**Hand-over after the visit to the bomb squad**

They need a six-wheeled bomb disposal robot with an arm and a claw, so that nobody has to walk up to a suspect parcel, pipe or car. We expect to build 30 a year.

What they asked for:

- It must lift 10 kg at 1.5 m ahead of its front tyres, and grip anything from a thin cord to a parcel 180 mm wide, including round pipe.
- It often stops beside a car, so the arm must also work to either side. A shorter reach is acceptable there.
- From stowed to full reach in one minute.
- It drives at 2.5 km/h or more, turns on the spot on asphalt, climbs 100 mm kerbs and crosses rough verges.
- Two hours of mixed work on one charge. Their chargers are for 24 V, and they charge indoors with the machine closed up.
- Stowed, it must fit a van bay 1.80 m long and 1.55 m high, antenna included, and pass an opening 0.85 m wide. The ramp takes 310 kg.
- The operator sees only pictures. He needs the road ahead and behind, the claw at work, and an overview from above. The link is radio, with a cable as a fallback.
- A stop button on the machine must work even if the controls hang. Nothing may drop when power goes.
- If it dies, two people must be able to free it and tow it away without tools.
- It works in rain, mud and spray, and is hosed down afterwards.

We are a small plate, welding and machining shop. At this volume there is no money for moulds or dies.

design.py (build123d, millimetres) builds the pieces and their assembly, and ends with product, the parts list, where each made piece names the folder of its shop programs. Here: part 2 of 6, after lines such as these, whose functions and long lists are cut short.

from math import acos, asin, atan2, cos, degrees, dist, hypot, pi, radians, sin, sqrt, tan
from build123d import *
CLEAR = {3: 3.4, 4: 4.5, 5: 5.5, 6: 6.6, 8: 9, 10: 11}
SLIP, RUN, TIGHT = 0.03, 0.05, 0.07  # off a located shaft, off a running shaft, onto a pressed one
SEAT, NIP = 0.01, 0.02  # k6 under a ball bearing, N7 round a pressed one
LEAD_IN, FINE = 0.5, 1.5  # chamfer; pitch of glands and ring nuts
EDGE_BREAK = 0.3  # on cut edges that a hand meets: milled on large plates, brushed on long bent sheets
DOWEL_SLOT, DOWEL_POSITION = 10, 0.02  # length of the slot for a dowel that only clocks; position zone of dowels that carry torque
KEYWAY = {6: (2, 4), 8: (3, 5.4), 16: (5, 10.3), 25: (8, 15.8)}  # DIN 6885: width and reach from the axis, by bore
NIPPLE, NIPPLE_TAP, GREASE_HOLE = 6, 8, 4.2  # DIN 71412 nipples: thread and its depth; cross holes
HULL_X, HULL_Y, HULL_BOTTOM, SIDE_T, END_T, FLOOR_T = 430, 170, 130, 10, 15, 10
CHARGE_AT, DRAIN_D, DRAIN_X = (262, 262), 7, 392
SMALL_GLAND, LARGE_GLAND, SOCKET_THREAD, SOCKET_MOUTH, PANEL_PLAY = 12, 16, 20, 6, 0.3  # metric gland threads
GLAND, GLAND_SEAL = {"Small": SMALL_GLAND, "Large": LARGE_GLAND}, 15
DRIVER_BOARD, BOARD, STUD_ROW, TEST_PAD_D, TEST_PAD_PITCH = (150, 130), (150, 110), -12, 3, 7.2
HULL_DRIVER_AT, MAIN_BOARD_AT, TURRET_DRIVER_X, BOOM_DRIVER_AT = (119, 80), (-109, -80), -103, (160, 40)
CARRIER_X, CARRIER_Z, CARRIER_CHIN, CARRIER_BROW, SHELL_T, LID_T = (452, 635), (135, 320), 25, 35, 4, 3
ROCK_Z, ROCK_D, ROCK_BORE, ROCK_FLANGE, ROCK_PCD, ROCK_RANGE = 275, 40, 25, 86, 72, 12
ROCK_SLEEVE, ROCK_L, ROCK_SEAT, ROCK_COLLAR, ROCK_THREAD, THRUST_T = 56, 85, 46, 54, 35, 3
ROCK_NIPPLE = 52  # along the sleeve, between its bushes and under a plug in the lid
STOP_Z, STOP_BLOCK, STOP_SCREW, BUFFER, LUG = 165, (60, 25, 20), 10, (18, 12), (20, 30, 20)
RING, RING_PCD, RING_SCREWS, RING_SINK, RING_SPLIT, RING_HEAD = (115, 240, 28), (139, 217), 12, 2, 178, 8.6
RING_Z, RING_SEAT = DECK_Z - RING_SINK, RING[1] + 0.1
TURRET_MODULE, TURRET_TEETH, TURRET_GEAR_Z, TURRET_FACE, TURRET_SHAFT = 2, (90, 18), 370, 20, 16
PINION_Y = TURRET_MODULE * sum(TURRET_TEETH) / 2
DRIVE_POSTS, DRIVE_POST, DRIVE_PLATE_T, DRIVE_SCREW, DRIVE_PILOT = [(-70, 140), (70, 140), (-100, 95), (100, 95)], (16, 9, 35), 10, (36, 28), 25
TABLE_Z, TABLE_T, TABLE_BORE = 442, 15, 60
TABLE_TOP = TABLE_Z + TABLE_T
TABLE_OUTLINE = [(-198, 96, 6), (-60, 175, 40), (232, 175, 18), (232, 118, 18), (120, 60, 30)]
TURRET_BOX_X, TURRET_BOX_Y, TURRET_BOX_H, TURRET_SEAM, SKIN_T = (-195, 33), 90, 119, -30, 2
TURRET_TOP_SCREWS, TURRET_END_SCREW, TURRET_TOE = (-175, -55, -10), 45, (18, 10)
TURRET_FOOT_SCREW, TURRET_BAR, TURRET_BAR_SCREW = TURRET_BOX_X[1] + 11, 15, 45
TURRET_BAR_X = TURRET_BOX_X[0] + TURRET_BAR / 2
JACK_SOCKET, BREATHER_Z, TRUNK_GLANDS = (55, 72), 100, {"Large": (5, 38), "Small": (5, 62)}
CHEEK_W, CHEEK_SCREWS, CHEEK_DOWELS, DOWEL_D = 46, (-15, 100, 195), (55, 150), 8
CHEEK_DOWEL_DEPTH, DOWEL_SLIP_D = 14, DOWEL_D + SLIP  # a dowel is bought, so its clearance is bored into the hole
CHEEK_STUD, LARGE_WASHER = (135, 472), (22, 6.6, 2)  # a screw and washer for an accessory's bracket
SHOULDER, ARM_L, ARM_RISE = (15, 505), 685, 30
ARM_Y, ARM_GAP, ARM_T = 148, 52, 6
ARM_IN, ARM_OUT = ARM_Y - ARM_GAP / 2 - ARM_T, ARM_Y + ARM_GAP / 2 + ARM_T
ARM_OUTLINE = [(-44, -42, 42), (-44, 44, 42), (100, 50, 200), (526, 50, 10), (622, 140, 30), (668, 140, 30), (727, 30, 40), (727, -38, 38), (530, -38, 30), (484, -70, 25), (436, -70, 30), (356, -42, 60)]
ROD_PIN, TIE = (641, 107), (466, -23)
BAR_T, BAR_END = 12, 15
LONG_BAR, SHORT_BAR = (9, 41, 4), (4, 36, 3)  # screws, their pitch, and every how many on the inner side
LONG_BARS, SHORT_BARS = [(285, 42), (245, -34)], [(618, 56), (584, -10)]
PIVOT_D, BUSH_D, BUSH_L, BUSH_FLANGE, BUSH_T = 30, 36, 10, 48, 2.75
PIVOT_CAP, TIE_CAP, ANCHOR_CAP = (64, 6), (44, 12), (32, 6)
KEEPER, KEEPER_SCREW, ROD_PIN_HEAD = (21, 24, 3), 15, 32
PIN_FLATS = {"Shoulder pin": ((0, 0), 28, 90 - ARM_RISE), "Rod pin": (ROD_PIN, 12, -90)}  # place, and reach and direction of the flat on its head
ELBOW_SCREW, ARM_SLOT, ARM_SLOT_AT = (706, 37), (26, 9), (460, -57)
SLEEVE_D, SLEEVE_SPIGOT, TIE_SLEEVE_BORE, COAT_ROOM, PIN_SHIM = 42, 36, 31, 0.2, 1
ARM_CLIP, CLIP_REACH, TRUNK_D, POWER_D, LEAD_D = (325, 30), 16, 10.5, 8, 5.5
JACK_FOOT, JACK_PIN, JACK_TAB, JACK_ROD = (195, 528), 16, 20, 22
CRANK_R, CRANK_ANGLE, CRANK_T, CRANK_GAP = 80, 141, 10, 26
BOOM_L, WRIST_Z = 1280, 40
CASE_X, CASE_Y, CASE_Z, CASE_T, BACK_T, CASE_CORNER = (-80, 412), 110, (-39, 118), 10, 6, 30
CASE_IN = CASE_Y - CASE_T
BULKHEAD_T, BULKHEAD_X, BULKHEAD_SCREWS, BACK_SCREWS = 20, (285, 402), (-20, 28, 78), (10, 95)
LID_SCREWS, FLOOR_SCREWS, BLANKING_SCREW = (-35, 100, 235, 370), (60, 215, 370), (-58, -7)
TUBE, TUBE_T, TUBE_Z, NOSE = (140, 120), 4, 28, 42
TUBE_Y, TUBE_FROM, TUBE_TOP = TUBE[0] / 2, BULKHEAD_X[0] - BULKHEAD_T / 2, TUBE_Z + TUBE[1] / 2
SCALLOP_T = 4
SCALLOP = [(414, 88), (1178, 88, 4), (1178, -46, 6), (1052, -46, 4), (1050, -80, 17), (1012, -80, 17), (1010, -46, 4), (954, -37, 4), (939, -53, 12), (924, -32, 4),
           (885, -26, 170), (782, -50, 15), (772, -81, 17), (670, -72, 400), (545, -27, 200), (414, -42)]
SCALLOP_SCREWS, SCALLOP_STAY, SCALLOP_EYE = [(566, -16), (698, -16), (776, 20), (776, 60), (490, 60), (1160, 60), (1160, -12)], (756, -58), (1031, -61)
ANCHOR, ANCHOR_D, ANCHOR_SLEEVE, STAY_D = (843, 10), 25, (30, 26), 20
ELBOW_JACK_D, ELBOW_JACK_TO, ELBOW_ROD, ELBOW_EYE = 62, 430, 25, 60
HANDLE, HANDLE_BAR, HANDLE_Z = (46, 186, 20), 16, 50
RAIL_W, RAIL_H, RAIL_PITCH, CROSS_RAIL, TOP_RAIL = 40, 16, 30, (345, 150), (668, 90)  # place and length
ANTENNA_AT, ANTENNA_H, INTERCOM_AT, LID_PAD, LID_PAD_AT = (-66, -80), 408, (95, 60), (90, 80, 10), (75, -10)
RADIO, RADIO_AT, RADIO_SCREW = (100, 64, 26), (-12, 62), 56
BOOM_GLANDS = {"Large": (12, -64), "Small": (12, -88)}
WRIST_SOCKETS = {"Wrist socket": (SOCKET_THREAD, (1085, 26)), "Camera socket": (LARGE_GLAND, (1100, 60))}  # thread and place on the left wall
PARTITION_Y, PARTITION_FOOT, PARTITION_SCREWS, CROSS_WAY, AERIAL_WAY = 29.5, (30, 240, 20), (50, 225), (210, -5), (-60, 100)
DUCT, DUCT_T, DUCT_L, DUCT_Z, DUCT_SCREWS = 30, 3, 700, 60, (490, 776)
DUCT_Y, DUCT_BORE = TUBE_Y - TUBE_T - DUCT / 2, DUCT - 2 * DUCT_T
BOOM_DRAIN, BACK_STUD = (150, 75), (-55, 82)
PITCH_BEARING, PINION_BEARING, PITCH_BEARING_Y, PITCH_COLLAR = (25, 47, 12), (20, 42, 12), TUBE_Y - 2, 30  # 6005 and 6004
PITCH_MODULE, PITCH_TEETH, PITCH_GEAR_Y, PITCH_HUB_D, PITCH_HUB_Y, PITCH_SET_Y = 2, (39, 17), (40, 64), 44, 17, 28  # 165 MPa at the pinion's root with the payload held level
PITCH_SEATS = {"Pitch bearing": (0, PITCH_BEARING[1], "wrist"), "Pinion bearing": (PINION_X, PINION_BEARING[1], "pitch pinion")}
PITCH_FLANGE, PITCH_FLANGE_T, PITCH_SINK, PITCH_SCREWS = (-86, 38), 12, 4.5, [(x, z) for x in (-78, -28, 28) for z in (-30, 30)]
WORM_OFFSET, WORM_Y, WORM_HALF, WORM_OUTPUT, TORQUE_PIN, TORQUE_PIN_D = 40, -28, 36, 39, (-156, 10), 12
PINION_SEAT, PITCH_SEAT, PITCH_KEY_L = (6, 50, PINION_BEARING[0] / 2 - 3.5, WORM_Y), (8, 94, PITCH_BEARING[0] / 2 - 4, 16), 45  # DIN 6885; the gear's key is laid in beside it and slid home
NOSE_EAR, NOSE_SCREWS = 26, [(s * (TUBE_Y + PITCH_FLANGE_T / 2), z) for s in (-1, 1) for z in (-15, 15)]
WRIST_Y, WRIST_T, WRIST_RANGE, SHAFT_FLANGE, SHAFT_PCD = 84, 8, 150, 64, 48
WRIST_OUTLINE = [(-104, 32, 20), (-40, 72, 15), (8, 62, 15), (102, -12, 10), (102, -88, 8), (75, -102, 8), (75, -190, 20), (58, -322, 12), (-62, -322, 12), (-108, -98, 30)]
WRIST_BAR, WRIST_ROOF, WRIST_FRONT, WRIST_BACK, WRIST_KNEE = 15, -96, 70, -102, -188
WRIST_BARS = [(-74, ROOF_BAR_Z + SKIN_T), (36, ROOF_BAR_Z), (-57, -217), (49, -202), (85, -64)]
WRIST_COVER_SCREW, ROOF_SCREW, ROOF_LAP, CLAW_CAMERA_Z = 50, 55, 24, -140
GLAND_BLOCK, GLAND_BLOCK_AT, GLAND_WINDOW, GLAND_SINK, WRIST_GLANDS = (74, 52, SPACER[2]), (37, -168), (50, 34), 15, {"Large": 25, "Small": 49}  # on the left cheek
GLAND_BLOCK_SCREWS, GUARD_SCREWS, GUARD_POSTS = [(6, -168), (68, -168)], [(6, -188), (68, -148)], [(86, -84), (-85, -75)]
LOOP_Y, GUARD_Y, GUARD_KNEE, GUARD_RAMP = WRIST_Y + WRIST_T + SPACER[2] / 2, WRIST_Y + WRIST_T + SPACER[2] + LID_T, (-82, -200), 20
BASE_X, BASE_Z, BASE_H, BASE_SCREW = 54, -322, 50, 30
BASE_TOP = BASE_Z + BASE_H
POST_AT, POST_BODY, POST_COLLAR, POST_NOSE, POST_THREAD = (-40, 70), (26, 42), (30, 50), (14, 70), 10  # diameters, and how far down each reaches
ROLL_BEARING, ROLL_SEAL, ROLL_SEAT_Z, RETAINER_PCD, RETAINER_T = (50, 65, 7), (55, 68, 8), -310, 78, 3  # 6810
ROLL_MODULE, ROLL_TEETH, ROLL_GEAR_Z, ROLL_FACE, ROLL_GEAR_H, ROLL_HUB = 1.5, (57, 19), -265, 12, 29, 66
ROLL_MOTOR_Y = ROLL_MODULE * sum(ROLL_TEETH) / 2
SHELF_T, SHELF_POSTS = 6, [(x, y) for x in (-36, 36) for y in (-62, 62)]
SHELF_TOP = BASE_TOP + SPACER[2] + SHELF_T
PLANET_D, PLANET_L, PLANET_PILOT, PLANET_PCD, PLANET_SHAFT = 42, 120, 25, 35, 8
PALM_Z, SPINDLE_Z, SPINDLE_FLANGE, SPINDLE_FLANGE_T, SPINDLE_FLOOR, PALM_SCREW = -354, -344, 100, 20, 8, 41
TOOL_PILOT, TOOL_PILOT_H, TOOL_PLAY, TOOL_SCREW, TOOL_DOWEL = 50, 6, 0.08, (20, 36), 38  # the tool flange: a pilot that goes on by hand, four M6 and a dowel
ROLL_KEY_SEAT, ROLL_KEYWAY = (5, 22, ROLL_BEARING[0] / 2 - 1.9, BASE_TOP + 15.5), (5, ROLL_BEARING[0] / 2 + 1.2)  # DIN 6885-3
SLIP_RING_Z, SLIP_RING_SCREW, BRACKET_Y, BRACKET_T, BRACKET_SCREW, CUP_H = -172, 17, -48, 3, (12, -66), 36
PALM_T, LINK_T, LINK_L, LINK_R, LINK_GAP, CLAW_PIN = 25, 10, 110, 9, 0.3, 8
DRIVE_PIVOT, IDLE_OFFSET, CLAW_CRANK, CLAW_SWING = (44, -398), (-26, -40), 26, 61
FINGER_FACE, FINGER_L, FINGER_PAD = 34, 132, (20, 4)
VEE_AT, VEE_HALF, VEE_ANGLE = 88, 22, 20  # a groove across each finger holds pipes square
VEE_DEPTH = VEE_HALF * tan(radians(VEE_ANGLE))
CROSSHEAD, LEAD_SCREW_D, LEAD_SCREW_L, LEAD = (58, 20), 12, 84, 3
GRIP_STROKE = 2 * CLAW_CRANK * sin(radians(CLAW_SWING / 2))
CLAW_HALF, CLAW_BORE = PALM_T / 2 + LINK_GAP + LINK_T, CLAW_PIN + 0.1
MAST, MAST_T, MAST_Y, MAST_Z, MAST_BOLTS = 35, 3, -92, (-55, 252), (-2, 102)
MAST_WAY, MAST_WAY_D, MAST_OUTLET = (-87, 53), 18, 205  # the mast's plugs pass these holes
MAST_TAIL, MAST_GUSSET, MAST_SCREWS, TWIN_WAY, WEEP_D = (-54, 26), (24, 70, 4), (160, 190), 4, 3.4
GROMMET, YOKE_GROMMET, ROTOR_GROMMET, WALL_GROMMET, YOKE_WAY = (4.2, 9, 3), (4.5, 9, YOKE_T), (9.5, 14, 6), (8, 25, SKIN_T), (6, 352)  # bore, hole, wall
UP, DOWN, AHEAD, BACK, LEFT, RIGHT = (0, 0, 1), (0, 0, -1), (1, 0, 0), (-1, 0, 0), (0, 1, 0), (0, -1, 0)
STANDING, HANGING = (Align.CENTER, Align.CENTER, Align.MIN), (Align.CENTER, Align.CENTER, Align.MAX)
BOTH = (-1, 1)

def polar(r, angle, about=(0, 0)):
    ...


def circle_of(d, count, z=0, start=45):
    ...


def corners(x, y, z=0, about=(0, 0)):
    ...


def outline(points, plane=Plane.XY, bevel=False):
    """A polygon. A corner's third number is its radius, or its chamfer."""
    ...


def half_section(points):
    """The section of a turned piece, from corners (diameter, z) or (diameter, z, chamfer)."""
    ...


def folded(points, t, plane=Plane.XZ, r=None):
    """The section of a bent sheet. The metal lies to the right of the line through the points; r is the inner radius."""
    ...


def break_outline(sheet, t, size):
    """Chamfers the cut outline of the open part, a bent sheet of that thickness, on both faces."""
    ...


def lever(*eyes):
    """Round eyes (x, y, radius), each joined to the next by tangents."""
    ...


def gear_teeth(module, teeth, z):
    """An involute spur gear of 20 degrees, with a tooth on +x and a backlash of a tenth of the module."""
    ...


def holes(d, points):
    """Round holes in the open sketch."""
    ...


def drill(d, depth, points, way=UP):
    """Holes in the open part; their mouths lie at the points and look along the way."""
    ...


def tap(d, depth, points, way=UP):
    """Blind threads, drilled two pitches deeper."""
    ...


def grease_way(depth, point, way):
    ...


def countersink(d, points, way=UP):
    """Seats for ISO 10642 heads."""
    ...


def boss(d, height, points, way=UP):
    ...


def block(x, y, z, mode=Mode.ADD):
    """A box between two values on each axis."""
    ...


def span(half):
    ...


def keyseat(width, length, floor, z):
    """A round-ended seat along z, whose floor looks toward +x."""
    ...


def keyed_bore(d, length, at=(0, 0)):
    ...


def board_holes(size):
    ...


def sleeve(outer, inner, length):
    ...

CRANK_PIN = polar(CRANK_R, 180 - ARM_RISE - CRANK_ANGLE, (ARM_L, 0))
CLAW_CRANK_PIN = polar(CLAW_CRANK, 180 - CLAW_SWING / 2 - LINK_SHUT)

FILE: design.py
def make_rocking_sleeve():
    with BuildPart() as part:
        revolve(half_section([(ROCK_SEAT, 0, LEAD_IN), (ROCK_SLEEVE - RUN, 0, LEAD_IN), (ROCK_SLEEVE - RUN, END_T), (ROCK_FLANGE, END_T, LEAD_IN), (ROCK_FLANGE, END_T + 15, 1),
                              (ROCK_SLEEVE, END_T + 15), (ROCK_SLEEVE, ROCK_L, LEAD_IN), (ROCK_SEAT, ROCK_L, LEAD_IN)]), Axis.Z)
        drill(8, 15, circle_of(ROCK_PCD, 4, END_T), DOWN)
        drill(NIPPLE, ROCK_SLEEVE / 2, [(0, ROCK_SLEEVE / 2, ROCK_NIPPLE)], LEFT)
    return part.part


def flanged_bush(shaft, seat, length, flange, t):
    bore = shaft + TIGHT  # it closes by as much when pressed in
    with BuildPart() as part:
        revolve(half_section([(bore, -length, LEAD_IN), (seat + TIGHT, -length, LEAD_IN), (seat + TIGHT, 0), (flange, 0), (flange, t, LEAD_IN), (bore, t, LEAD_IN)]), Axis.Z)
    return part.part


def make_rocking_bush():
    return flanged_bush(ROCK_D, ROCK_SEAT, 25, ROCK_COLLAR, THRUST_T)


def make_thrust_washer():
    return sleeve(ROCK_COLLAR, ROCK_THREAD + 0.4, THRUST_T)


def make_stop_block():
    length, _, depth = STOP_BLOCK
    with BuildPart() as part:
        Box(*STOP_BLOCK, align=STANDING)
        drill(6, depth, [(s * STOP_SCREW, 0, depth) for s in BOTH])
        for s in BOTH:
            tap(5, 10, [(s * length / 2, 0, depth / 2)], (s, 0, 0))
    return part.part


def make_stop_lug():
    with BuildPart() as part:
        Box(*LUG, align=HANGING)
    return part.part


# ======== Turret

def make_turret_gear():
    height = RING_Z - TURRET_GEAR_Z
    with BuildPart() as part:
        extrude(gear_teeth(TURRET_MODULE, TURRET_TEETH[0], 0), TURRET_FACE)
        revolve(half_section([(0, TURRET_FACE), (160, TURRET_FACE), (160, height, 1), (RING[0] - SLIP, height), (RING[0] - SLIP, height + 4, 1), (0, height + 4)]), Axis.Z)
        drill(100, height + 4, [(0, 0, 0)], DOWN)
        drill(CLEAR[8], height, circle_of(RING_PCD[0], RING_SCREWS // 2), DOWN)
    return part.part


def make_turret_pinion():
    with BuildPart() as part:
        extrude(gear_teeth(TURRET_MODULE, TURRET_TEETH[1], 0), TURRET_FACE + 2)
        keyed_bore(TURRET_SHAFT, TURRET_FACE + 2)
    return part.part


def make_drive_plate():
    with BuildPart() as part:
        with BuildSketch():
            add(outline([(-116, 80, 10), (-50, 62, 10), (50, 62, 10), (116, 80, 10), (116, 108, 10), (82, 155, 10), (-82, 155, 10), (-116, 108, 10)]))
            holes(DRIVE_PILOT, [(0, PINION_Y)])
            holes(CLEAR[6], corners(*DRIVE_SCREW, about=(0, PINION_Y)))
            holes(8, DRIVE_POSTS)
        extrude(amount=DRIVE_PLATE_T)
    return part.part


def make_drive_post():
    return sleeve(*DRIVE_POST)


def make_pilot_ring():
    t = TABLE_Z - RING_Z - RING[2]
    with BuildPart() as part:
        revolve(half_section([(48, -4, 1), (RING[0] - SLIP, -4, 1), (RING[0] - SLIP, 0), (164, 0, LEAD_IN), (164, t, LEAD_IN), (TABLE_BORE - RUN, t), (TABLE_BORE - RUN, t + 8, 1), (48, t + 8, 1)]), Axis.Z)
        drill(CLEAR[8], t, circle_of(RING_PCD[0], RING_SCREWS, t))
    return part.part


def make_turntable():
    cheek_screws = [(x, s * ARM_Y, 0) for x in CHEEK_SCREWS for s in BOTH]
    wall_screws = turret_screws(TURRET_FOOT_SCREW, 0) + [(TURRET_BAR_X, s * TURRET_BAR_SCREW) for s in BOTH]
    with BuildPart() as part:
        with BuildSketch():
            add(outline(TABLE_OUTLINE + [(x, -y, r) for x, y, r in TABLE_OUTLINE[::-1]]))
            holes(TABLE_BORE, [(0, 0)])
            holes(16, DRIVE_POSTS[-1:])  # slewed over the drive's inner screws, it lets them out
            holes(CLEAR[8], circle_of(RING_PCD[0], RING_SCREWS))
            holes(CLEAR[10], cheek_screws)
            holes(5, wall_screws)
            holes(DOWEL_D, [(x, s * ARM_Y) for x in CHEEK_DOWELS for s in BOTH])
        extrude(amount=TABLE_T)
        countersink(10, cheek_screws, DOWN)
        tap(3, 7, [(TURRET_DRIVER_X + x, y, TABLE_T) for x, y, _ in board_holes(BOARD)])
    return part.part


def jack_fork():
    with BuildSketch(Plane((JACK_FOOT[0], JACK_FOOT[1] - 22, 0), x_dir=AHEAD, z_dir=LEFT)) as floor:
        SlotOverall(100, JACK_TAB + 0.4)
    return floor.sketch


def cheek_slot():
    """The rear dowel places the cheek, and the front one lines it up by this slot."""
    with BuildSketch(Plane((CHEEK_DOWELS[1], TABLE_TOP + CHEEK_DOWEL_DEPTH, 0), x_dir=AHEAD, z_dir=RIGHT)) as floor:
        SlotOverall(DOWEL_SLOT, DOWEL_D)
    return floor.sketch


def make_shoulder_cheek():
    (x, z), (foot_x, foot_z), saddle = SHOULDER, JACK_FOOT, TABLE_TOP + 30
    with BuildPart() as part:
        with BuildSketch():
            add(outline([(x - 48, TABLE_TOP), (x - 32, z + 35, 32), (x + 25, z + 35, 32), (x + 52, saddle, 15), (foot_x - 40, saddle, 15),
                         (foot_x - 11, foot_z + 18, 17), (foot_x + 14, foot_z + 18, 17), (foot_x + 33, TABLE_TOP)]))
            holes(BUSH_D, [SHOULDER])
            holes(JACK_PIN, [JACK_FOOT])
        extrude(amount=CHEEK_W / 2, both=True)
        extrude(jack_fork(), 42, mode=Mode.SUBTRACT)
        tap(10, 18, [(u, TABLE_TOP, 0) for u in CHEEK_SCREWS], RIGHT)
        for s in BOTH:
            tap(6, 16, [(*CHEEK_STUD, s * CHEEK_W / 2)], (0, 0, s))
        drill(DOWEL_D, CHEEK_DOWEL_DEPTH, [(CHEEK_DOWELS[0], TABLE_TOP, 0)], RIGHT)
        extrude(cheek_slot(), CHEEK_DOWEL_DEPTH, mode=Mode.SUBTRACT)
    return part.part


def make_turret_wall():
    (back, front), (toe, instep) = TURRET_BOX_X, TURRET_TOE
    with BuildPart() as part:
        extrude(outline([(back, 0), (back, TURRET_BOX_H, 4), (front, TURRET_BOX_H, 4), (front, instep), (front + toe, instep, 1), (front + toe, 0)]), SIDE_T)
        drill(CLEAR[5], instep, [(TURRET_FOOT_SCREW, 0, SIDE_T / 2)], RIGHT)
        drill(CLEAR[5], SIDE_T, [(TURRET_BAR_X, TURRET_BAR / 2, SIDE_T)])
        tap(4, 10, [(x, TURRET_BOX_H, SIDE_T / 2) for x in TURRET_TOP_SCREWS], LEFT)
        tap(4, 10, [(back, TURRET_END_SCREW, SIDE_T / 2)], BACK)
        tap(4, 10, [(front, TURRET_END_SCREW, SIDE_T / 2)], AHEAD)
    return part.part


def make_turret_bar():
    half = TURRET_BOX_Y - SIDE_T
    with BuildPart() as part:
        Box(TURRET_BAR, 2 * half, TURRET_BAR)
        for s in BOTH:
            tap(5, 13, [(0, s * half, 0)], (0, s, 0))
        drill(CLEAR[5], TURRET_BAR, [(0, s * TURRET_BAR_SCREW, TURRET_BAR / 2) for s in BOTH])
    return part.part


def turret_screws(x, z):
    return [(x, s * (TURRET_BOX_Y - SIDE_T / 2), z) for s in BOTH]


def make_turret_front():
    front, top = TURRET_BOX_X[1] + SKIN_T, TURRET_BOX_H + SKIN_T
    with BuildPart() as part:
        extrude(folded([(TURRET_SEAM + 0.3, top), (front, top), (front, TURRET_TOE[1] + 0.3)], SKIN_T), TURRET_BOX_Y + 1, both=True)
        block((front - SKIN_T, front), span(TURRET_BOX_Y - SIDE_T - 0.3), (0.3, TURRET_TOE[1] + 0.3))
        drill(CLEAR[4], SKIN_T, turret_screws(TURRET_TOP_SCREWS[2], top))
        drill(CLEAR[4], SKIN_T, turret_screws(front, TURRET_END_SCREW), AHEAD)
        for size, at in TRUNK_GLANDS.items():
            drill(GLAND[size] + PANEL_PLAY, SKIN_T, [(*at, top)])
        drill(LARGE_GLAND + PANEL_PLAY, SKIN_T, [(front, s * JACK_SOCKET[0], JACK_SOCKET[1]) for s in BOTH], AHEAD)
        drill(SMALL_GLAND + PANEL_PLAY, SKIN_T, [(front, 0, BREATHER_Z)], AHEAD)
    return part.part


def make_turret_lid():
    back, top = TURRET_BOX_X[0] - SKIN_T, TURRET_BOX_H + SKIN_T
    with BuildPart() as part:
        extrude(folded([(back, 0.3), (back, top), (TURRET_SEAM - 0.3, top)], SKIN_T), TURRET_BOX_Y + 1, both=True)
        drill(CLEAR[4], SKIN_T, [p for x in TURRET_TOP_SCREWS[:2] for p in turret_screws(x, top)])
        drill(CLEAR[4], SKIN_T, turret_screws(back, TURRET_END_SCREW), BACK)
    return part.part


# ======== Lower arms

def bar_screws(bar, inner):
    count, pitch, every = bar
    return [(k - (count - 1) / 2) * pitch for k in range(0, count, every if inner else 1)]


def arm_screws(inner):
    return [(x + u, y) for bar, places in ((LONG_BAR, LONG_BARS), (SHORT_BAR, SHORT_BARS)) for x, y in places for u in bar_screws(bar, inner)]


def arm_plate(inner):
    with BuildPart() as part:
        with BuildSketch():
            add(outline(ARM_OUTLINE))
            holes(PIVOT_D, [(0, 0)])
            holes(SLEEVE_SPIGOT, [TIE, (ARM_L, 0)])
            holes(JACK_PIN, [ROD_PIN])
            holes(CLEAR[5], arm_screws(inner))
            if inner:
                holes(5, [(ARM_CLIP[0], ARM_CLIP[1] - CLIP_REACH)])
            else:
                holes(5, [ELBOW_SCREW] + [polar(flat + KEEPER_SCREW, angle, at) for at, flat, angle in PIN_FLATS.values()])
            with Locations(ARM_SLOT_AT):  # for a lashing strap
                SlotOverall(*ARM_SLOT, mode=Mode.SUBTRACT)
        extrude(amount=ARM_T / 2, both=True)
    return part.part


def make_outer_arm_plate():
    return arm_plate(inner=False)


def make_inner_arm_plate():
    return arm_plate(inner=True)


def arm_bar(bar):
    with BuildPart() as part:
        Box((bar[0] - 1) * bar[1] + 2 * BAR_END, BAR_T, ARM_GAP)
        tap(5, 12, [(x, 0, ARM_GAP / 2) for x in bar_screws(bar, inner=False)])
        tap(5, 12, [(x, 0, -ARM_GAP / 2) for x in bar_screws(bar, inner=True)], DOWN)
    return part.part


def make_long_arm_bar():
    return arm_bar(LONG_BAR)


def make_short_arm_bar():
    return arm_bar(SHORT_BAR)


def tapped_pin(d, length, play=RUN, lead_in=LEAD_IN):
    with BuildPart() as part:
        Cylinder((d - play) / 2, length)
        chamfer(part.edges().filter_by(GeomType.CIRCLE), lead_in)
        for s in BOTH:
            tap(8, 17, [(0, 0, s * length / 2)], (0, 0, s))
    return part.part


def pin_flat(piece):
    """The face on a pin's head that its keeper lies against."""
    with BuildSketch(Plane.YZ.offset(PIN_FLATS[piece][1])) as floor:
        Rectangle(44, 26)
    return floor.sketch


def make_shoulder_pin():
    """Grease goes from the nipple in its head to the room between the two bushes."""
    (head, t), d, length = PIVOT_CAP, PIVOT_D - RUN, ARM_OUT - ARM_IN
    with BuildPart() as part:
        revolve(half_section([(0, -length), (d, -length, LEAD_IN), (d, 0), (head, 0), (head, t, 2), (0, t)]), Axis.Z)
        extrude(pin_flat("Shoulder pin"), head / 2, mode=Mode.SUBTRACT)
        tap(8, 17, [(0, 0, -length)], DOWN)
        grease_way(t + length / 2 + 4, (0, 0, t), UP)
        drill(GREASE_HOLE, d / 2, [(d / 2, 0, -length / 2)], AHEAD)
    return part.part


def make_pin_keeper():
    length, width, t = KEEPER
    with BuildPart() as part:
        with BuildSketch():
            add(outline([(0.1, -width / 2, 1), (length, -width / 4, 4), (length, width / 4, 4), (0.1, width / 2, 1)]))
            holes(CLEAR[5], [(KEEPER_SCREW, 0)])
        extrude(amount=t)
    return part.part


def make_cross_pin():
    return tapped_pin(PIVOT_D, 2 * ARM_OUT, lead_in=2)


def make_anchor_pin():
    return tapped_pin(ANCHOR_D, 2 * (TUBE_Y + SCALLOP_T))


def cap(d, t):
    with BuildPart() as part:
        revolve(half_section([(CLEAR[8], 0), (d, 0), (d, t, 2), (CLEAR[8], t)]), Axis.Z)
        countersink(8, [(0, 0, t)])
    return part.part


def make_pivot_cap():
    return cap(*PIVOT_CAP)


def make_tie_cap():
    return cap(*TIE_CAP)


def make_anchor_cap():
    return cap(*ANCHOR_CAP)


def make_pivot_bush():
    return flanged_bush(PIVOT_D, BUSH_D, BUSH_L, BUSH_FLANGE, BUSH_T)


def make_elbow_bush():
    """Its hole meets the grease way in the plate, a quarter turn from where the jack loads it."""
    with BuildPart() as part:
        add(flanged_bush(PIVOT_D, BUSH_D, BUSH_L, BUSH_FLANGE, ARM_IN - CASE_Y - 0.5))
        drill(GREASE_HOLE, BUSH_FLANGE / 2, [(BUSH_FLANGE / 2, 0, -CASE_T / 2)], AHEAD)
    return part.part


def spigoted_sleeve(gap, plate, spigot, bore):
    """Spaces two plates and holds their bores in line."""
    half = [(bore, gap / 2 + plate - 0.3, LEAD_IN), (spigot, gap / 2 + plate - 0.3, LEAD_IN), (spigot, gap / 2), (SLEEVE_D, gap / 2)]
    with BuildPart() as part:
        revolve(half_section(half + [(p[0], -p[1], *p[2:]) for p in half[::-1]]), Axis.Z)
    return part.part


def make_arm_sleeve():
    return spigoted_sleeve(ARM_GAP, ARM_T, SLEEVE_SPIGOT - SLIP, PIVOT_D)


def make_crank_sleeve():
    return spigoted_sleeve(CRANK_GAP, CRANK_T, SLEEVE_SPIGOT + TIGHT, PIVOT_D + TIGHT)  # the bore closes by as much when pressed in


def make_tie_sleeve():
    return sleeve(SLEEVE_D, TIE_SLEEVE_BORE, ARM_IN - CRANK_GAP / 2 - CRANK_T - COAT_ROOM)


def make_elbow_crank():
    with BuildPart() as part:
        with BuildSketch():
            add(lever((*TIE, 26), (ARM_L, 0, 32), (*CRANK_PIN, 16)))
            holes(SLEEVE_SPIGOT, [TIE, (ARM_L, 0)])
            holes(JACK_PIN, [CRANK_PIN])
        extrude(amount=CRANK_T / 2, both=True)
    return part.part


def headed_pin(d, grip, head, groove, clip):
    """The head bears on z = 0; the clip's groove begins at the end of the grip."""
    neck, end = -grip - clip, -grip - clip - 2
    with BuildPart() as part:
        revolve(half_section([(0, end), (d, end, LEAD_IN), (d, neck), (groove, neck), (groove, -grip), (d, -grip), (d, 0), (head, 0), (head, 3, 1), (0, 3)]), Axis.Z)
    return part.part


def make_rod_pin():
    with BuildPart() as part:
        add(headed_pin(JACK_PIN - RUN, ARM_OUT - ARM_IN + PIN_SHIM, ROD_PIN_HEAD, 15.2, 1.1))  # DIN 471 groove
        extrude(pin_flat("Rod pin"), ROD_PIN_HEAD / 2, mode=Mode.SUBTRACT)
    return part.part


def make_clevis_pin():
    return headed_pin(JACK_PIN - RUN, CHEEK_W + PIN_SHIM, 22, 15.2, 1.1)  # DIN 471 groove


# ======== Boom

def make_boom_tube():
    at_wrist = lambda points: [(BOOM_L + x, WRIST_Z + z) for x, z in points]
    with BuildPart() as part:
        with BuildSketch(Plane.YZ.offset(TUBE_FROM)):
            with Locations((0, TUBE_Z)):
                Rectangle(*TUBE)
                Rectangle(TUBE[0] - 2 * TUBE_T, TUBE[1] - 2 * TUBE_T, mode=Mode.SUBTRACT)
        extrude(amount=BOOM_L + NOSE - TUBE_FROM)
        for s in BOTH:
            for x, seat, _ in PITCH_SEATS.values():  # the bearings stand proud of their flanges, and find their line here
                drill(seat + RUN, TUBE_Y - PITCH_BEARING_Y, [(BOOM_L + x, s * TUBE_Y, WRIST_Z)], (0, s, 0))
                drill(seat - 3, TUBE_T, [(BOOM_L + x, s * TUBE_Y, WRIST_Z)], (0, s, 0))
            for d, points in ((TORQUE_PIN_D, at_wrist([TORQUE_PIN])), (ANCHOR_D, [ANCHOR]), (4, SCALLOP_SCREWS + at_wrist(PITCH_SCREWS))):
                drill(d, TUBE_T, [(x, s * TUBE_Y, z) for x, z in points], (0, s, 0))
        drill(CLEAR[4], TUBE_T, [(x, TUBE_Y, DUCT_Z) for x in DUCT_SCREWS], LEFT)
        for thread, (x, z) in WRIST_SOCKETS.values():
            drill(thread, TUBE_T, [(x, TUBE_Y, z)], LEFT)
        drill(DRAIN_D, TUBE_T, [(BOOM_L + NOSE - 10, 0, TUBE_TOP - TUBE[1])], DOWN)
        drill(4, TUBE_T, [(TOP_RAIL[0] + s * RAIL_PITCH, 0, TUBE_TOP) for s in BOTH])
    return part.part


def make_bulkhead():
    with BuildPart() as part:
        with BuildSketch():
            with Locations((0, sum(CASE_Z) / 2)):
                Rectangle(2 * CASE_IN, CASE_Z[1] - CASE_Z[0])
            with Locations((0, TUBE_Z)):
                Rectangle(TUBE[0] + 0.3, TUBE[1] + 0.3, mode=Mode.SUBTRACT)  # dressed to the tube before welding
            holes(MAST_WAY_D, [MAST_WAY])
            holes(6, [(MAST_Y, z) for z in MAST_BOLTS])
        extrude(amount=BULKHEAD_T / 2, both=True)
        for s in BOTH:
            tap(8, 17, [(s * CASE_IN, z, 0) for z in BULKHEAD_SCREWS], (s, 0, 0))
    return part.part


def elbow_plate(side):
    (back, front), (low, high) = CASE_X, CASE_Z
    inside = CASE_T if side > 0 else 0
    with BuildPart() as part:
        with BuildSketch():
            add(outline([(back, high), (front, high), (front, low), (back + CASE_CORNER, low, 6), (back, low + CASE_CORNER)]))
            holes(BUSH_D, [(0, 0)])
            holes(8, [BLANKING_SCREW])
            holes(CLEAR[8], [(x, z) for x in BULKHEAD_X for z in BULKHEAD_SCREWS])
        extrude(amount=CASE_T)
        tap(5, 11, [(x, high, CASE_T / 2) for x in LID_SCREWS], LEFT)
        tap(5, 11, [(x, low, CASE_T / 2) for x in FLOOR_SCREWS], RIGHT)
        grease_way(-low, (0, low, CASE_T / 2), RIGHT)
        tap(5, 12, [(back, z, CASE_T / 2) for z in BACK_SCREWS], BACK)
        tap(3, 6.5, [(BOOM_DRIVER_AT[0] + x, BOOM_DRIVER_AT[1] + y, inside) for x, y, _ in board_holes(BOARD)], (0, 0, side))
        if side > 0:
            tap(3, 6.5, [(RADIO_AT[0] + s * RADIO_SCREW, RADIO_AT[1], inside) for s in BOTH])
    return part.part


def make_right_elbow_plate():
    return elbow_plate(-1)


def make_left_elbow_plate():
    return elbow_plate(1)


def make_boom_back():
    low, high = CASE_Z[0] + CASE_CORNER, CASE_Z[1]
    with BuildPart() as part:
        with BuildSketch():
            with Locations((0, (low + high) / 2)):
                Rectangle(2 * CASE_Y, high - low)
            holes(CLEAR[5], [(s * (CASE_Y - CASE_T / 2), z) for s in BOTH for z in BACK_SCREWS])
            holes(CLEAR[6], [(s * (HANDLE[1] - HANDLE_BAR) / 2, HANDLE_Z + HANDLE[2] / 2) for s in BOTH])
            holes(6, [BACK_STUD])
        extrude(amount=BACK_T)
    return part.part

def make_boom_handle():
    reach, half, bar = HANDLE[0], HANDLE[1] / 2, HANDLE_BAR
    with BuildPart() as part:
        extrude(outline([(0, -half), (-reach, -half, 18), (-reach, half, 18), (0, half), (0, half - bar), (bar - reach, half - bar, 10), (bar - reach, bar - half, 10), (0, bar - half)]), HANDLE[2])
        tap(6, 12, [(0, s * (half - bar / 2), HANDLE[2] / 2) for s in BOTH], AHEAD)
    return part.part


def case_screws(places, z):
    return [(x, s * (CASE_Y - CASE_T / 2), z) for x in places for s in BOTH]


def lid_fixings():
    """Screws from below, into the cross rail and the pad."""
    return [(x, y + s * RAIL_PITCH, CASE_Z[1]) for x, y in ((CROSS_RAIL[0], 0), LID_PAD_AT) for s in BOTH]


def make_lid_pad():
    with BuildPart() as part:
        with BuildSketch():
            RectangleRounded(*LID_PAD[:2], 8)
            holes(5, [(0, s * RAIL_PITCH) for s in BOTH])
        extrude(amount=LID_PAD[2])
    return part.part


def make_boom_lid():
    back, front = CASE_X[0] - BACK_T, CASE_X[1] - 0.5
    with BuildPart() as part:
        with BuildSketch():
            with Locations(((back + front) / 2, 0)):
                RectangleRounded(front - back, 2 * CASE_Y + 1, 2)
            holes(CLEAR[5], case_screws(LID_SCREWS, 0) + lid_fixings())
            holes(SMALL_GLAND + PANEL_PLAY, [ANTENNA_AT, INTERCOM_AT])
        extrude(amount=LID_T)
    return part.part


def make_boom_floor(edge_break=EDGE_BREAK):
    (back, front), low = CASE_X, CASE_Z[0]
    slot = CRANK_GAP / 2 + CRANK_T + 2
    with BuildPart() as part:
        extrude(folded([(back + 1, low + CASE_CORNER - 1), (back + CASE_CORNER, low), (front - 0.5, low)], LID_T), CASE_Y + 0.5, both=True)
        extrude(outline([(back - 10, -slot), (118, -slot, 3), (118, slot, 3), (back - 10, slot)]), low - LID_T, mode=Mode.SUBTRACT)  # the cranks swing here
        for s in BOTH:  # round the elbow's grease nipples
            block(span(7), (s * (CASE_IN + 0.5), s * (CASE_Y + 1)), (low - LID_T, low), Mode.SUBTRACT)
        drill(CLEAR[5], LID_T, case_screws(FLOOR_SCREWS, low))
        drill(4, LID_T, partition_screws(-1, low) + partition_screws(1, low))
        drill(SMALL_GLAND + PANEL_PLAY, LID_T, [(BOOM_DRAIN[0], s * BOOM_DRAIN[1], low) for s in BOTH])
        drill(DRAIN_D, LID_T, [(sum(BULKHEAD_X) / 2, MAST_WAY[0], low)])  # under the drip loop of the mast's cables
        for size, at in BOOM_GLANDS.items():
            drill(GLAND[size] + PANEL_PLAY, LID_T, [(*at, low)])
        break_outline(part, LID_T, edge_break)
    return part.part


def partition_screws(side, z):
    return [(x, side * (PARTITION_Y + PARTITION_FOOT[2] - 7), z) for x in PARTITION_SCREWS]


def partition(side):
    """Walls a board's bay off from the cranks' slot and the jack's tube."""
    back, (low, high), (heel, toe, width), y = CASE_X[0] + 0.5, CASE_Z, PARTITION_FOOT, PARTITION_Y
    bend, face = 2.5 * SKIN_T, Plane.XZ.offset(-y)
    with BuildPart() as part:
        relief = lambda x, way: [(x + 3 * way, low + 0.5), (x + 3 * way, low + bend + 2), (x, low + bend + 2), (x, low + bend + 1)]
        extrude(outline([(back, high - 0.5), (back, low + CASE_CORNER + 0.5), (back + CASE_CORNER, low + 0.5), *relief(heel, -1), *relief(toe, 1)[::-1],
                         (TUBE_FROM - bend - 1, low + 0.5), (TUBE_FROM - bend - 1, high - 0.5)], face), -SKIN_T)
        extrude(folded([(y + width, low), (y, low), (y, low + bend + 1)], SKIN_T, Plane.YZ.offset(heel)), toe - heel)
        extrude(folded([(TUBE_FROM, TUBE_Y + 4), (TUBE_FROM, y), (TUBE_FROM - bend - 1, y)], SKIN_T, Plane.XY.offset(low + 0.5)), high - low - 1)
        drill(CLEAR[4], SKIN_T, partition_screws(1, low + SKIN_T))
        drill(PIVOT_D + 1, SKIN_T, [(0, y, 0)], RIGHT)
        drill(WALL_GROMMET[1], SKIN_T, [(x, y, z) for x, z in (CROSS_WAY, AERIAL_WAY, polar(CRANK_R, CRANK_ANGLE))], RIGHT)
        if side < 0:
            drill(WALL_GROMMET[1], SKIN_T, [(TUBE_FROM, DUCT_Y, DUCT_Z)], AHEAD)
            mirror(about=Plane.XZ, mode=Mode.REPLACE)
        else:
            with Locations((TUBE_FROM, DUCT_Y, DUCT_Z)):
                Box(2 * SKIN_T, DUCT_BORE, DUCT_BORE, mode=Mode.SUBTRACT)
    return part.part


def make_right_partition():
    return partition(-1)


def make_left_partition():
    return partition(1)


def make_cable_duct():
    with BuildPart() as part:
        with BuildSketch(Plane.YZ.offset(TUBE_FROM)):
            Rectangle(DUCT, DUCT)
            Rectangle(DUCT - 2 * DUCT_T, DUCT - 2 * DUCT_T, mode=Mode.SUBTRACT)
        extrude(amount=DUCT_L)
        drill(4, DUCT_T, [(x, DUCT / 2, 0) for x in DUCT_SCREWS], LEFT)
    return part.part


def scalloped_plate(sockets):
    with BuildPart() as part:
        with BuildSketch():
            add(outline(SCALLOP))
            holes(CLEAR[4], SCALLOP_SCREWS)
            holes(CLEAR[8], [SCALLOP_STAY])
            holes(22, [SCALLOP_EYE])
            holes(ANCHOR_D, [ANCHOR])
            for thread, at in sockets:
                holes(thread + 12, [at])
        extrude(amount=SCALLOP_T)
    return part.part


def make_right_scalloped_plate():
    return scalloped_plate(sockets=[])


def make_left_scalloped_plate():
    return scalloped_plate(WRIST_SOCKETS.values())


def make_boom_stay():
    return tapped_pin(STAY_D, TUBE[0], play=0)


def rail(length, screwed_from_above):
    places = [(s * RAIL_PITCH, 0, RAIL_H) for s in BOTH]
    with BuildPart() as part:
        with BuildSketch():
            RectangleRounded(length, RAIL_W, 5)
        extrude(amount=RAIL_H)
        with Locations((0, 0, RAIL_H)):
            with GridLocations(RAIL_PITCH, 0, length // RAIL_PITCH - 1, 1):
                Box(10, RAIL_W, 4, align=HANGING, mode=Mode.SUBTRACT)
        if screwed_from_above:
            drill(CLEAR[4], RAIL_H, places)
        else:
            drill(5, RAIL_H, places)
    return part.part


def make_cross_rail():
    return rail(CROSS_RAIL[1], screwed_from_above=False)


def make_top_rail():
    return rail(TOP_RAIL[1], screwed_from_above=True)


def make_anchor_sleeve():
    return sleeve(*ANCHOR_SLEEVE, TUBE_Y - TUBE_T - ELBOW_EYE / 2 - 0.5)


def make_pitch_flange():
    """Both bearing seats are bored in one holding, which sets the gears' mesh."""
    (back, half), screws = PITCH_FLANGE, [(x, y, PITCH_FLANGE_T) for x, y in PITCH_SCREWS]
    with BuildPart() as part:
        extrude(outline([(back, -half, 8), (NOSE, -half, 2), (NOSE, half, 2), (back, half, 8)]), PITCH_FLANGE_T)
        for x, seat, _ in PITCH_SEATS.values():
            drill(seat - NIP, PITCH_BEARING_Y + PITCH_BEARING[2] - TUBE_Y, [(x, 0, 0)], DOWN)
            drill(seat - 6, PITCH_FLANGE_T, [(x, 0, 0)], DOWN)
        drill(CLEAR[4], PITCH_FLANGE_T, screws)
        drill(8, PITCH_SINK, screws)
        tap(5, 11, [(NOSE, z, PITCH_FLANGE_T / 2) for _, z in NOSE_SCREWS[:2]], AHEAD)
    return part.part


def make_pitch_gear():
    (low, high), bore = PITCH_GEAR_Y, PITCH_BEARING[0]
    with BuildPart() as part:
        revolve(half_section([(0, PITCH_HUB_Y), (PITCH_HUB_D, PITCH_HUB_Y, 1), (PITCH_HUB_D, high), (PITCH_COLLAR, high), (PITCH_COLLAR, PITCH_BEARING_Y, LEAD_IN), (0, PITCH_BEARING_Y)]), Axis.Z)
        extrude(gear_teeth(PITCH_MODULE, PITCH_TEETH[0], low), high - low)
        keyed_bore(bore, PITCH_BEARING_Y)
        drill(8, PITCH_HUB_D / 2 - KEYWAY[bore][1], [(PITCH_HUB_D / 2, 0, PITCH_SET_Y)], AHEAD)
    return part.part


def make_pitch_pinion():
    (low, high), d, clip, collar = PITCH_GEAR_Y, PINION_BEARING[0] - SEAT, PITCH_BEARING_Y + PINION_BEARING[2], WORM_Y + WORM_OUTPUT
    with BuildPart() as part:
        revolve(half_section([(0, -clip), (d, -clip, 1), (d, collar), (25, collar, LEAD_IN), (25, PITCH_BEARING_Y, LEAD_IN), (d, PITCH_BEARING_Y),
                              (d, clip), (19, clip), (19, clip + 1.3), (d, clip + 1.3),  # DIN 471 groove
                              (d, clip + 2.8, LEAD_IN), (0, clip + 2.8)]), Axis.Z)
        extrude(gear_teeth(PITCH_MODULE, PITCH_TEETH[1], low), high - low)
        extrude(keyseat(*PINION_SEAT), 5, mode=Mode.SUBTRACT)
    return part.part


def make_torque_pin():
    """Captive between the scalloped plates."""
    with BuildPart() as part:
        Cylinder((TORQUE_PIN_D - RUN) / 2, TUBE[0] - COAT_ROOM)
        chamfer(part.edges().filter_by(GeomType.CIRCLE), LEAD_IN)
    return part.part


def make_pitch_shaft():
    """Its collar and the gear's hold the left bearing between them, and so keep the wrist's fork 2 mm clear on each side."""
    half, d, collar = WRIST_Y + WRIST_T, PITCH_BEARING[0] - SEAT, PITCH_BEARING_Y + PITCH_BEARING[2]
    with BuildPart() as part:
        revolve(half_section([(0, -half), (d, -half, 1.5), (d, collar), (PITCH_COLLAR - SLIP, collar, LEAD_IN), (PITCH_COLLAR - SLIP, half), (SHAFT_FLANGE, half),
                              (SHAFT_FLANGE, half + 8, 1), (0, half + 8)]), Axis.Z)
        drill(CLEAR[6], 8, circle_of(SHAFT_PCD, 4, half + 8))
        countersink(6, circle_of(SHAFT_PCD, 4, half + 8))
        drill(DOWEL_D, 8, circle_of(SHAFT_PCD, 2, half + 8, 90))
        extrude(keyseat(*PITCH_SEAT), 5, mode=Mode.SUBTRACT)
    return part.part


def make_nose_plate():
    top, ear = TUBE_TOP - WRIST_Z, TUBE_Y + PITCH_FLANGE_T
    half = [(TUBE_Y, top - TUBE[1], 2), (TUBE_Y, -NOSE_EAR, 2), (ear, -NOSE_EAR, 4), (ear, NOSE_EAR, 4), (TUBE_Y, NOSE_EAR, 2), (TUBE_Y, top, 2)]
    with BuildPart() as part:
        with BuildSketch():
            add(outline(half + [(-p[0], *p[1:]) for p in half[::-1]]))
            holes(CLEAR[5], NOSE_SCREWS)
        extrude(amount=LID_T)
    return part.part


# ======== Wrist

def wrist_screws():
    return WRIST_BARS + [(s * BASE_SCREW, BASE_Z + BASE_H / 2) for s in BOTH]


def gland_window(z=0):
    with BuildSketch(Plane.XY.offset(z)) as sketch:
        with Locations(GLAND_BLOCK_AT):
            RectangleRounded(*GLAND_WINDOW, 4.5)
    return sketch.sketch


def wrist_cheek(driven):
    with BuildPart() as part:
        with BuildSketch():
            add(outline(WRIST_OUTLINE))
            holes(PITCH_COLLAR if driven else PITCH_BEARING[0], [(0, 0)])
            holes(CLEAR[6], wrist_screws())
            if driven:
                holes(6, circle_of(SHAFT_PCD, 4))
                holes(DOWEL_SLIP_D, circle_of(SHAFT_PCD, 2, start=90))  # the dowels are tight in the shaft's flange and slide in here
                holes(4, GLAND_BLOCK_SCREWS)
                holes(5, GUARD_SCREWS + GUARD_POSTS)
                add(gland_window(), mode=Mode.SUBTRACT)
        extrude(amount=WRIST_T)
    return part.part


def make_right_wrist_cheek():
    return wrist_cheek(driven=False)


def make_left_wrist_cheek():
    return wrist_cheek(driven=True)


def make_gland_block():
    """Takes the two cables in along the cheek, and turns them through its window."""
    _, height, t = GLAND_BLOCK
    with BuildPart() as part:
        with BuildSketch():
            with Locations(GLAND_BLOCK_AT):
                RectangleRounded(*GLAND_BLOCK[:2], 4)
            holes(CLEAR[4], GLAND_BLOCK_SCREWS)
            holes(CLEAR[5], GUARD_SCREWS)
        extrude(amount=t)
        extrude(gland_window(3), t, mode=Mode.SUBTRACT)
        drill(7.5, GLAND_SINK, [(x, y, 0) for x, y in GLAND_BLOCK_SCREWS], DOWN)
        for size, x in WRIST_GLANDS.items():
            drill(GLAND[size], height / 2, [(x, GLAND_BLOCK_AT[1] + height / 2, t / 2)], LEFT)
    return part.part


def make_cable_guard():
    """The wrist's cables flex in the slot between it and the left cheek. Its foot is ramped, so that it catches on nothing."""
    (back, knee), front = GUARD_KNEE, WRIST_OUTLINE[5][0]
    with BuildPart() as part:
        extrude(folded([(GUARD_Y, -knee), (GUARD_Y, knee), (GUARD_Y - GUARD_RAMP, knee - GUARD_RAMP)], LID_T, Plane.YZ), -knee, both=True)
        extrude(outline(WRIST_OUTLINE[:6] + [(front, BASE_Z), (back, BASE_Z), (back, knee + 15, 20), WRIST_OUTLINE[-1]], Plane.XZ), -GUARD_Y, mode=Mode.INTERSECT)
        drill(CLEAR[5], LID_T, [(x, GUARD_Y, z) for x, z in GUARD_SCREWS + GUARD_POSTS], LEFT)
    return part.part


def make_wrist_bar():
    with BuildPart() as part:
        Box(WRIST_BAR, 2 * WRIST_Y, WRIST_BAR)
        for s in BOTH:
            tap(6, 14, [(0, s * WRIST_Y, 0)], (0, s, 0))
        drill(4, WRIST_BAR, [(0, s * ROOF_SCREW, WRIST_BAR / 2) for s in BOTH])
    return part.part


def base_cover_screws(x):
    return [(x, s * WRIST_COVER_SCREW, BASE_Z + BASE_H / 2) for s in BOTH]


def make_wrist_back_cover():
    """Its roof laps over the front cover's."""
    foot, roof = -BASE_X - SKIN_T, WRIST_ROOF + SKIN_T
    with BuildPart() as part:
        extrude(folded([(foot, BASE_Z + 4), (foot, BASE_TOP + 2), (WRIST_BACK - SKIN_T, roof), (WRIST_BARS[1][0] + ROOF_LAP / 2, roof)], SKIN_T), WRIST_Y - 0.3, both=True)
        drill(CLEAR[4], SKIN_T, base_cover_screws(foot), BACK)
        drill(CLEAR[4], SKIN_T, [(x, s * ROOF_SCREW, roof) for x, _ in WRIST_BARS[:2] for s in BOTH])
    return part.part


def make_wrist_front_cover():
    foot, front = BASE_X + SKIN_T, WRIST_FRONT + SKIN_T
    with BuildPart() as part:
        extrude(folded([(WRIST_BARS[1][0] - ROOF_LAP / 2, WRIST_ROOF), (front, WRIST_ROOF), (front, WRIST_KNEE), (foot, BASE_TOP + 2), (foot, BASE_Z + 10)], SKIN_T), WRIST_Y - 0.3, both=True)
        drill(CLEAR[4], SKIN_T, base_cover_screws(foot), AHEAD)
        drill(CLEAR[4], SKIN_T, [(WRIST_BARS[1][0], s * ROOF_SCREW, WRIST_ROOF) for s in BOTH])
        drill(SMALL_GLAND + PANEL_PLAY, SKIN_T, [(front, 0, CLAW_CAMERA_Z)], AHEAD)
    return part.part


def make_wrist_base():
    with BuildPart() as part:
        with BuildSketch(Plane.XY.offset(BASE_Z)):
            RectangleRounded(2 * BASE_X, 2 * WRIST_Y, 2)
            holes(ROLL_BEARING[1] - 4, [(0, 0)])
        extrude(amount=BASE_H)
        drill(ROLL_BEARING[1], BASE_TOP - ROLL_SEAT_Z, [(0, 0, BASE_TOP)])
        drill(ROLL_SEAL[1], ROLL_SEAL[2], [(0, 0, BASE_Z)], DOWN)
        tap(4, 9, circle_of(RETAINER_PCD, 4, BASE_TOP))
        tap(5, 12, [(x, y, BASE_TOP) for x, y in SHELF_POSTS])
        tap(POST_THREAD, 16, [(*POST_AT, BASE_Z)], DOWN)
        for s in BOTH:
            tap(6, 14, [(k * BASE_SCREW, s * WRIST_Y, BASE_Z + BASE_H / 2) for k in BOTH], (0, s, 0))
            tap(4, 10, base_cover_screws(s * BASE_X), (s, 0, 0))
    return part.part


def make_accessory_post():
    """Hooks and probes are pinned to it, beside the claw."""
    (d, body), (collar_d, collar), (nose_d, nose), relief = POST_BODY, POST_COLLAR, POST_NOSE, POST_THREAD - 2.3
    with BuildPart() as part:
        revolve(half_section([(0, -13), (POST_THREAD, -13, 1), (POST_THREAD, -3), (relief, -3), (relief, 0), (d, 0, LEAD_IN), (d, body), (collar_d, body, LEAD_IN),
                              (collar_d, collar, LEAD_IN), (nose_d, collar), (nose_d, nose, 3), (0, nose)]), Axis.Z)
        drill(6, d, [(d / 2, 0, body / 2)], AHEAD)  # for their pin, and for a tommy bar
    return part.part


def make_roll_spacer():
    return sleeve(ROLL_BEARING[1] - 0.2, ROLL_BEARING[1] - 5, BASE_TOP - ROLL_SEAT_Z - 2 * ROLL_BEARING[2])


def make_bearing_retainer():
    with BuildPart() as part:
        with BuildSketch():
            Circle(RETAINER_PCD / 2 + 7)
            holes(ROLL_BEARING[1] - 4, [(0, 0)])
            holes(CLEAR[4], circle_of(RETAINER_PCD, 4))
        extrude(amount=RETAINER_T)
    return part.part


def make_roll_spindle():
    flange, floor, clip, d = SPINDLE_Z + SPINDLE_FLANGE_T, SPINDLE_Z + SPINDLE_FLOOR, BASE_TOP + ROLL_GEAR_H, ROLL_BEARING[0] + SEAT
    nose = SPINDLE_Z - TOOL_PILOT_H
    with BuildPart() as part:
        revolve(half_section([(PLANET_PILOT, nose, LEAD_IN), (TOOL_PILOT - TOOL_PLAY, nose, 1), (TOOL_PILOT - TOOL_PLAY, SPINDLE_Z), (SPINDLE_FLANGE, SPINDLE_Z, LEAD_IN), (SPINDLE_FLANGE, flange, 1),
                              (ROLL_SEAL[0], flange), (ROLL_SEAL[0], ROLL_SEAT_Z, 1), (d, ROLL_SEAT_Z),
                              (d, clip), (47, clip), (47, clip + 2.15), (d, clip + 2.15),  # DIN 471 groove
                              (d, clip + 6, LEAD_IN), (PLANET_D + 0.6, clip + 6, LEAD_IN), (PLANET_D + 0.6, floor), (PLANET_PILOT, floor)]), Axis.Z)
        extrude(keyseat(*ROLL_KEY_SEAT), 5, mode=Mode.SUBTRACT)
        drill(CLEAR[4], floor - nose, circle_of(PLANET_PCD, 4, nose), DOWN)
        drill(7.5, 5, circle_of(PLANET_PCD, 4, nose), DOWN)
        drill(6, SPINDLE_FLANGE_T, corners(*TOOL_SCREW, SPINDLE_Z), DOWN)
        drill(DOWEL_D, 10, [(0, TOOL_DOWEL, SPINDLE_Z)], DOWN)
    return part.part


def make_roll_gear():
    low, bore = ROLL_GEAR_Z - BASE_TOP, ROLL_BEARING[0] + SEAT + SLIP
    with BuildPart() as part:
        extrude(gear_teeth(ROLL_MODULE, ROLL_TEETH[0], low), ROLL_FACE)
        revolve(half_section([(0, 0), (58, 0, 2), (58, low), (0, low)]), Axis.Z)
        boss(ROLL_HUB, ROLL_GEAR_H - low, [(0, 0, low)])
        fillet([edge for edge in part.edges().filter_by_position(Axis.Z, low, low + ROLL_FACE) if edge.is_closed], 1)
        drill(bore, ROLL_GEAR_H, [(0, 0, 0)], DOWN)
        block((0, ROLL_KEYWAY[1]), span(ROLL_KEYWAY[0] / 2), (0, ROLL_GEAR_H), Mode.SUBTRACT)
    return part.part


def make_roll_pinion():
    with BuildPart() as part:
        extrude(gear_teeth(ROLL_MODULE, ROLL_TEETH[1], 0), ROLL_FACE)
        keyed_bore(PLANET_SHAFT, ROLL_FACE)
    return part.part


def make_motor_shelf():
    with BuildPart() as part:
        with BuildSketch():
            RectangleRounded(96, 2 * WRIST_Y - 6, 8)
            holes(ROLL_HUB + 4, [(0, 0)])
            holes(PLANET_PILOT, [(0, ROLL_MOTOR_Y)])
            holes(CLEAR[4], [(x, ROLL_MOTOR_Y + y) for x, y, _ in circle_of(PLANET_PCD, 4)])
            holes(CLEAR[5], SHELF_POSTS)
            holes(4, [(s * BRACKET_SCREW[0], BRACKET_SCREW[1]) for s in BOTH])
        extrude(amount=-SHELF_T)
    return part.part


def make_slip_ring_bracket():
    foot = SHELF_TOP + BRACKET_T
    with BuildPart() as part:
        extrude(folded([(BRACKET_SCREW[1] - 9, foot), (BRACKET_Y, foot), (BRACKET_Y, SLIP_RING_Z), (22, SLIP_RING_Z)], BRACKET_T, Plane.YZ), 24, both=True)
        drill(CLEAR[4], BRACKET_T, [(s * BRACKET_SCREW[0], BRACKET_SCREW[1], foot) for s in BOTH])
        drill(14, BRACKET_T, [(0, 0, SLIP_RING_Z)])
        drill(3, BRACKET_T, [(s * SLIP_RING_SCREW, 0, SLIP_RING_Z) for s in BOTH])
    return part.part


def make_slip_ring_cup():
    _, seat, t = ROTOR_GROMMET
    with BuildPart() as part:
        revolve(half_section([(PLANET_D + RUN, -12, LEAD_IN), (PLANET_D + 6, -12), (PLANET_D + 6, CUP_H, 2), (seat, CUP_H), (seat, CUP_H - t), (PLANET_D - 6, CUP_H - t), (PLANET_D - 6, 0), (PLANET_D + RUN, 0)]), Axis.Z)
    return part.part


# ======== Claw

def flange_slot(past=0):
    """The pilot centres the claw's flange, and the dowel clocks it by this radial slot."""
    with BuildSketch(Plane((0, TOOL_DOWEL, PALM_Z - past), x_dir=LEFT, z_dir=UP)) as floor:
        SlotOverall(DOWEL_SLOT, DOWEL_D)
    return floor.sketch


def make_claw_flange():
    t, palm_screws = SPINDLE_Z - PALM_Z, [(s * PALM_SCREW, 0, SPINDLE_Z) for s in BOTH]
    with BuildPart() as part:
        revolve(half_section([(TOOL_PILOT, PALM_Z, LEAD_IN), (SPINDLE_FLANGE, PALM_Z, 2), (SPINDLE_FLANGE, SPINDLE_Z, LEAD_IN), (TOOL_PILOT, SPINDLE_Z, LEAD_IN)]), Axis.Z)
        drill(CLEAR[6], t, corners(*TOOL_SCREW, SPINDLE_Z) + palm_screws)
        countersink(6, palm_screws)
        extrude(flange_slot(), t, mode=Mode.SUBTRACT)
    return part.part


def make_palm():
    (x, y), top = DRIVE_PIVOT, PALM_Z
    idle, sill, guide = (x + IDLE_OFFSET[0], y + IDLE_OFFSET[1]), y - GRIP_STROKE / 2 - CROSSHEAD[1] / 2, CROSSHEAD[0] / 2
    half = [(guide, sill, 4.5), (guide, top), (x + 6, top), (x + 11, y - 8, 8), (idle[0] + 9, idle[1] - 12, 8)]
    with BuildPart() as part:
        with BuildSketch():
            add(outline(half + [(-p[0], *p[1:]) for p in half[::-1]]))
            holes(CLAW_BORE, [(s * u, v) for u, v in (DRIVE_PIVOT, idle) for s in BOTH])
        extrude(amount=PALM_T / 2, both=True)
        tap(6, 17, [(s * PALM_SCREW, top, 0) for s in BOTH], LEFT)
    return part.part


def make_crosshead():
    width, height = CROSSHEAD
    with BuildPart() as part:
        with BuildSketch():
            add(outline([(-width / 2 + RUN, -height / 2, 5), (width / 2 - RUN, -height / 2, 5), (width / 2 - RUN, height / 2, 1), (-width / 2 + RUN, height / 2, 1)]))
            with Locations(*[(s * DRIVE_PIVOT[0], 0) for s in BOTH]):
                SlotCenterToCenter(2 * CLAW_CRANK + 1, CLAW_BORE, mode=Mode.SUBTRACT)
        extrude(amount=PALM_T / 2, both=True)
        drill(LEAD_SCREW_D, height, [(0, height / 2, 0)], LEFT)  # Tr 12 x 3
    return part.part


def claw_link(*eyes):
    with BuildPart() as part:
        with BuildSketch():
            add(lever(*eyes))
            holes(CLAW_PIN, eyes)
        extrude(amount=LINK_T / 2, both=True)
    return part.part


def make_drive_link():
    return claw_link((*CLAW_CRANK_PIN, LINK_R), (0, 0, LINK_R + 3), (0, -LINK_L, LINK_R))


def make_idle_link():
    return claw_link((0, 0, LINK_R), (0, -LINK_L, LINK_R))


def make_claw_pin():
    return headed_pin(CLAW_PIN - SLIP, 2 * CLAW_HALF, 13, 7.6, 0.9)  # DIN 471 groove


def make_finger():
    with BuildPart() as part:
        with BuildSketch():
            add(outline([(-8, 11, 8), (11, 11, 10), (11, -25, 30), (12 - FINGER_FACE, -FINGER_L, 5), (-FINGER_FACE, -FINGER_L, 1),
                         (-FINGER_FACE, -VEE_AT - VEE_HALF), (VEE_DEPTH - FINGER_FACE, -VEE_AT, 6.5), (-FINGER_FACE, VEE_HALF - VEE_AT), (-FINGER_FACE, -30, 8)]))
            holes(CLAW_BORE, [(0, 0), IDLE_OFFSET])
        extrude(amount=PALM_T / 2, both=True)
    return part.part


def make_finger_pad():
    with BuildPart() as part:
        Box(FINGER_PAD[0], PALM_T, FINGER_PAD[1], align=STANDING)
    return part.part


# ======== Camera mast

def make_mast():
    with BuildPart() as part:
        with BuildSketch(Plane.XY.offset(MAST_Z[0])):
            Rectangle(MAST, MAST)
            Rectangle(MAST - 2 * MAST_T, MAST - 2 * MAST_T, mode=Mode.SUBTRACT)
        extrude(amount=MAST_Z[1] - MAST_Z[0])
        drill(CLEAR[6], MAST_T, [(-MAST / 2, 0, z) for z in MAST_BOLTS], BACK)
        drill(12, MAST_T, [(MAST / 2, 0, z) for z in MAST_BOLTS], AHEAD)  # for the screw and its key
        drill(MAST_WAY_D, MAST_T, [(-MAST / 2, MAST_WAY[0] - MAST_Y, MAST_WAY[1])], BACK)
        drill(GROMMET[1], MAST_T, [(-MAST / 2, 0, MAST_OUTLET)], BACK)
        drill(4, MAST_T, [(0, -MAST / 2, z) for z in MAST_SCREWS], RIGHT)
    return part.part
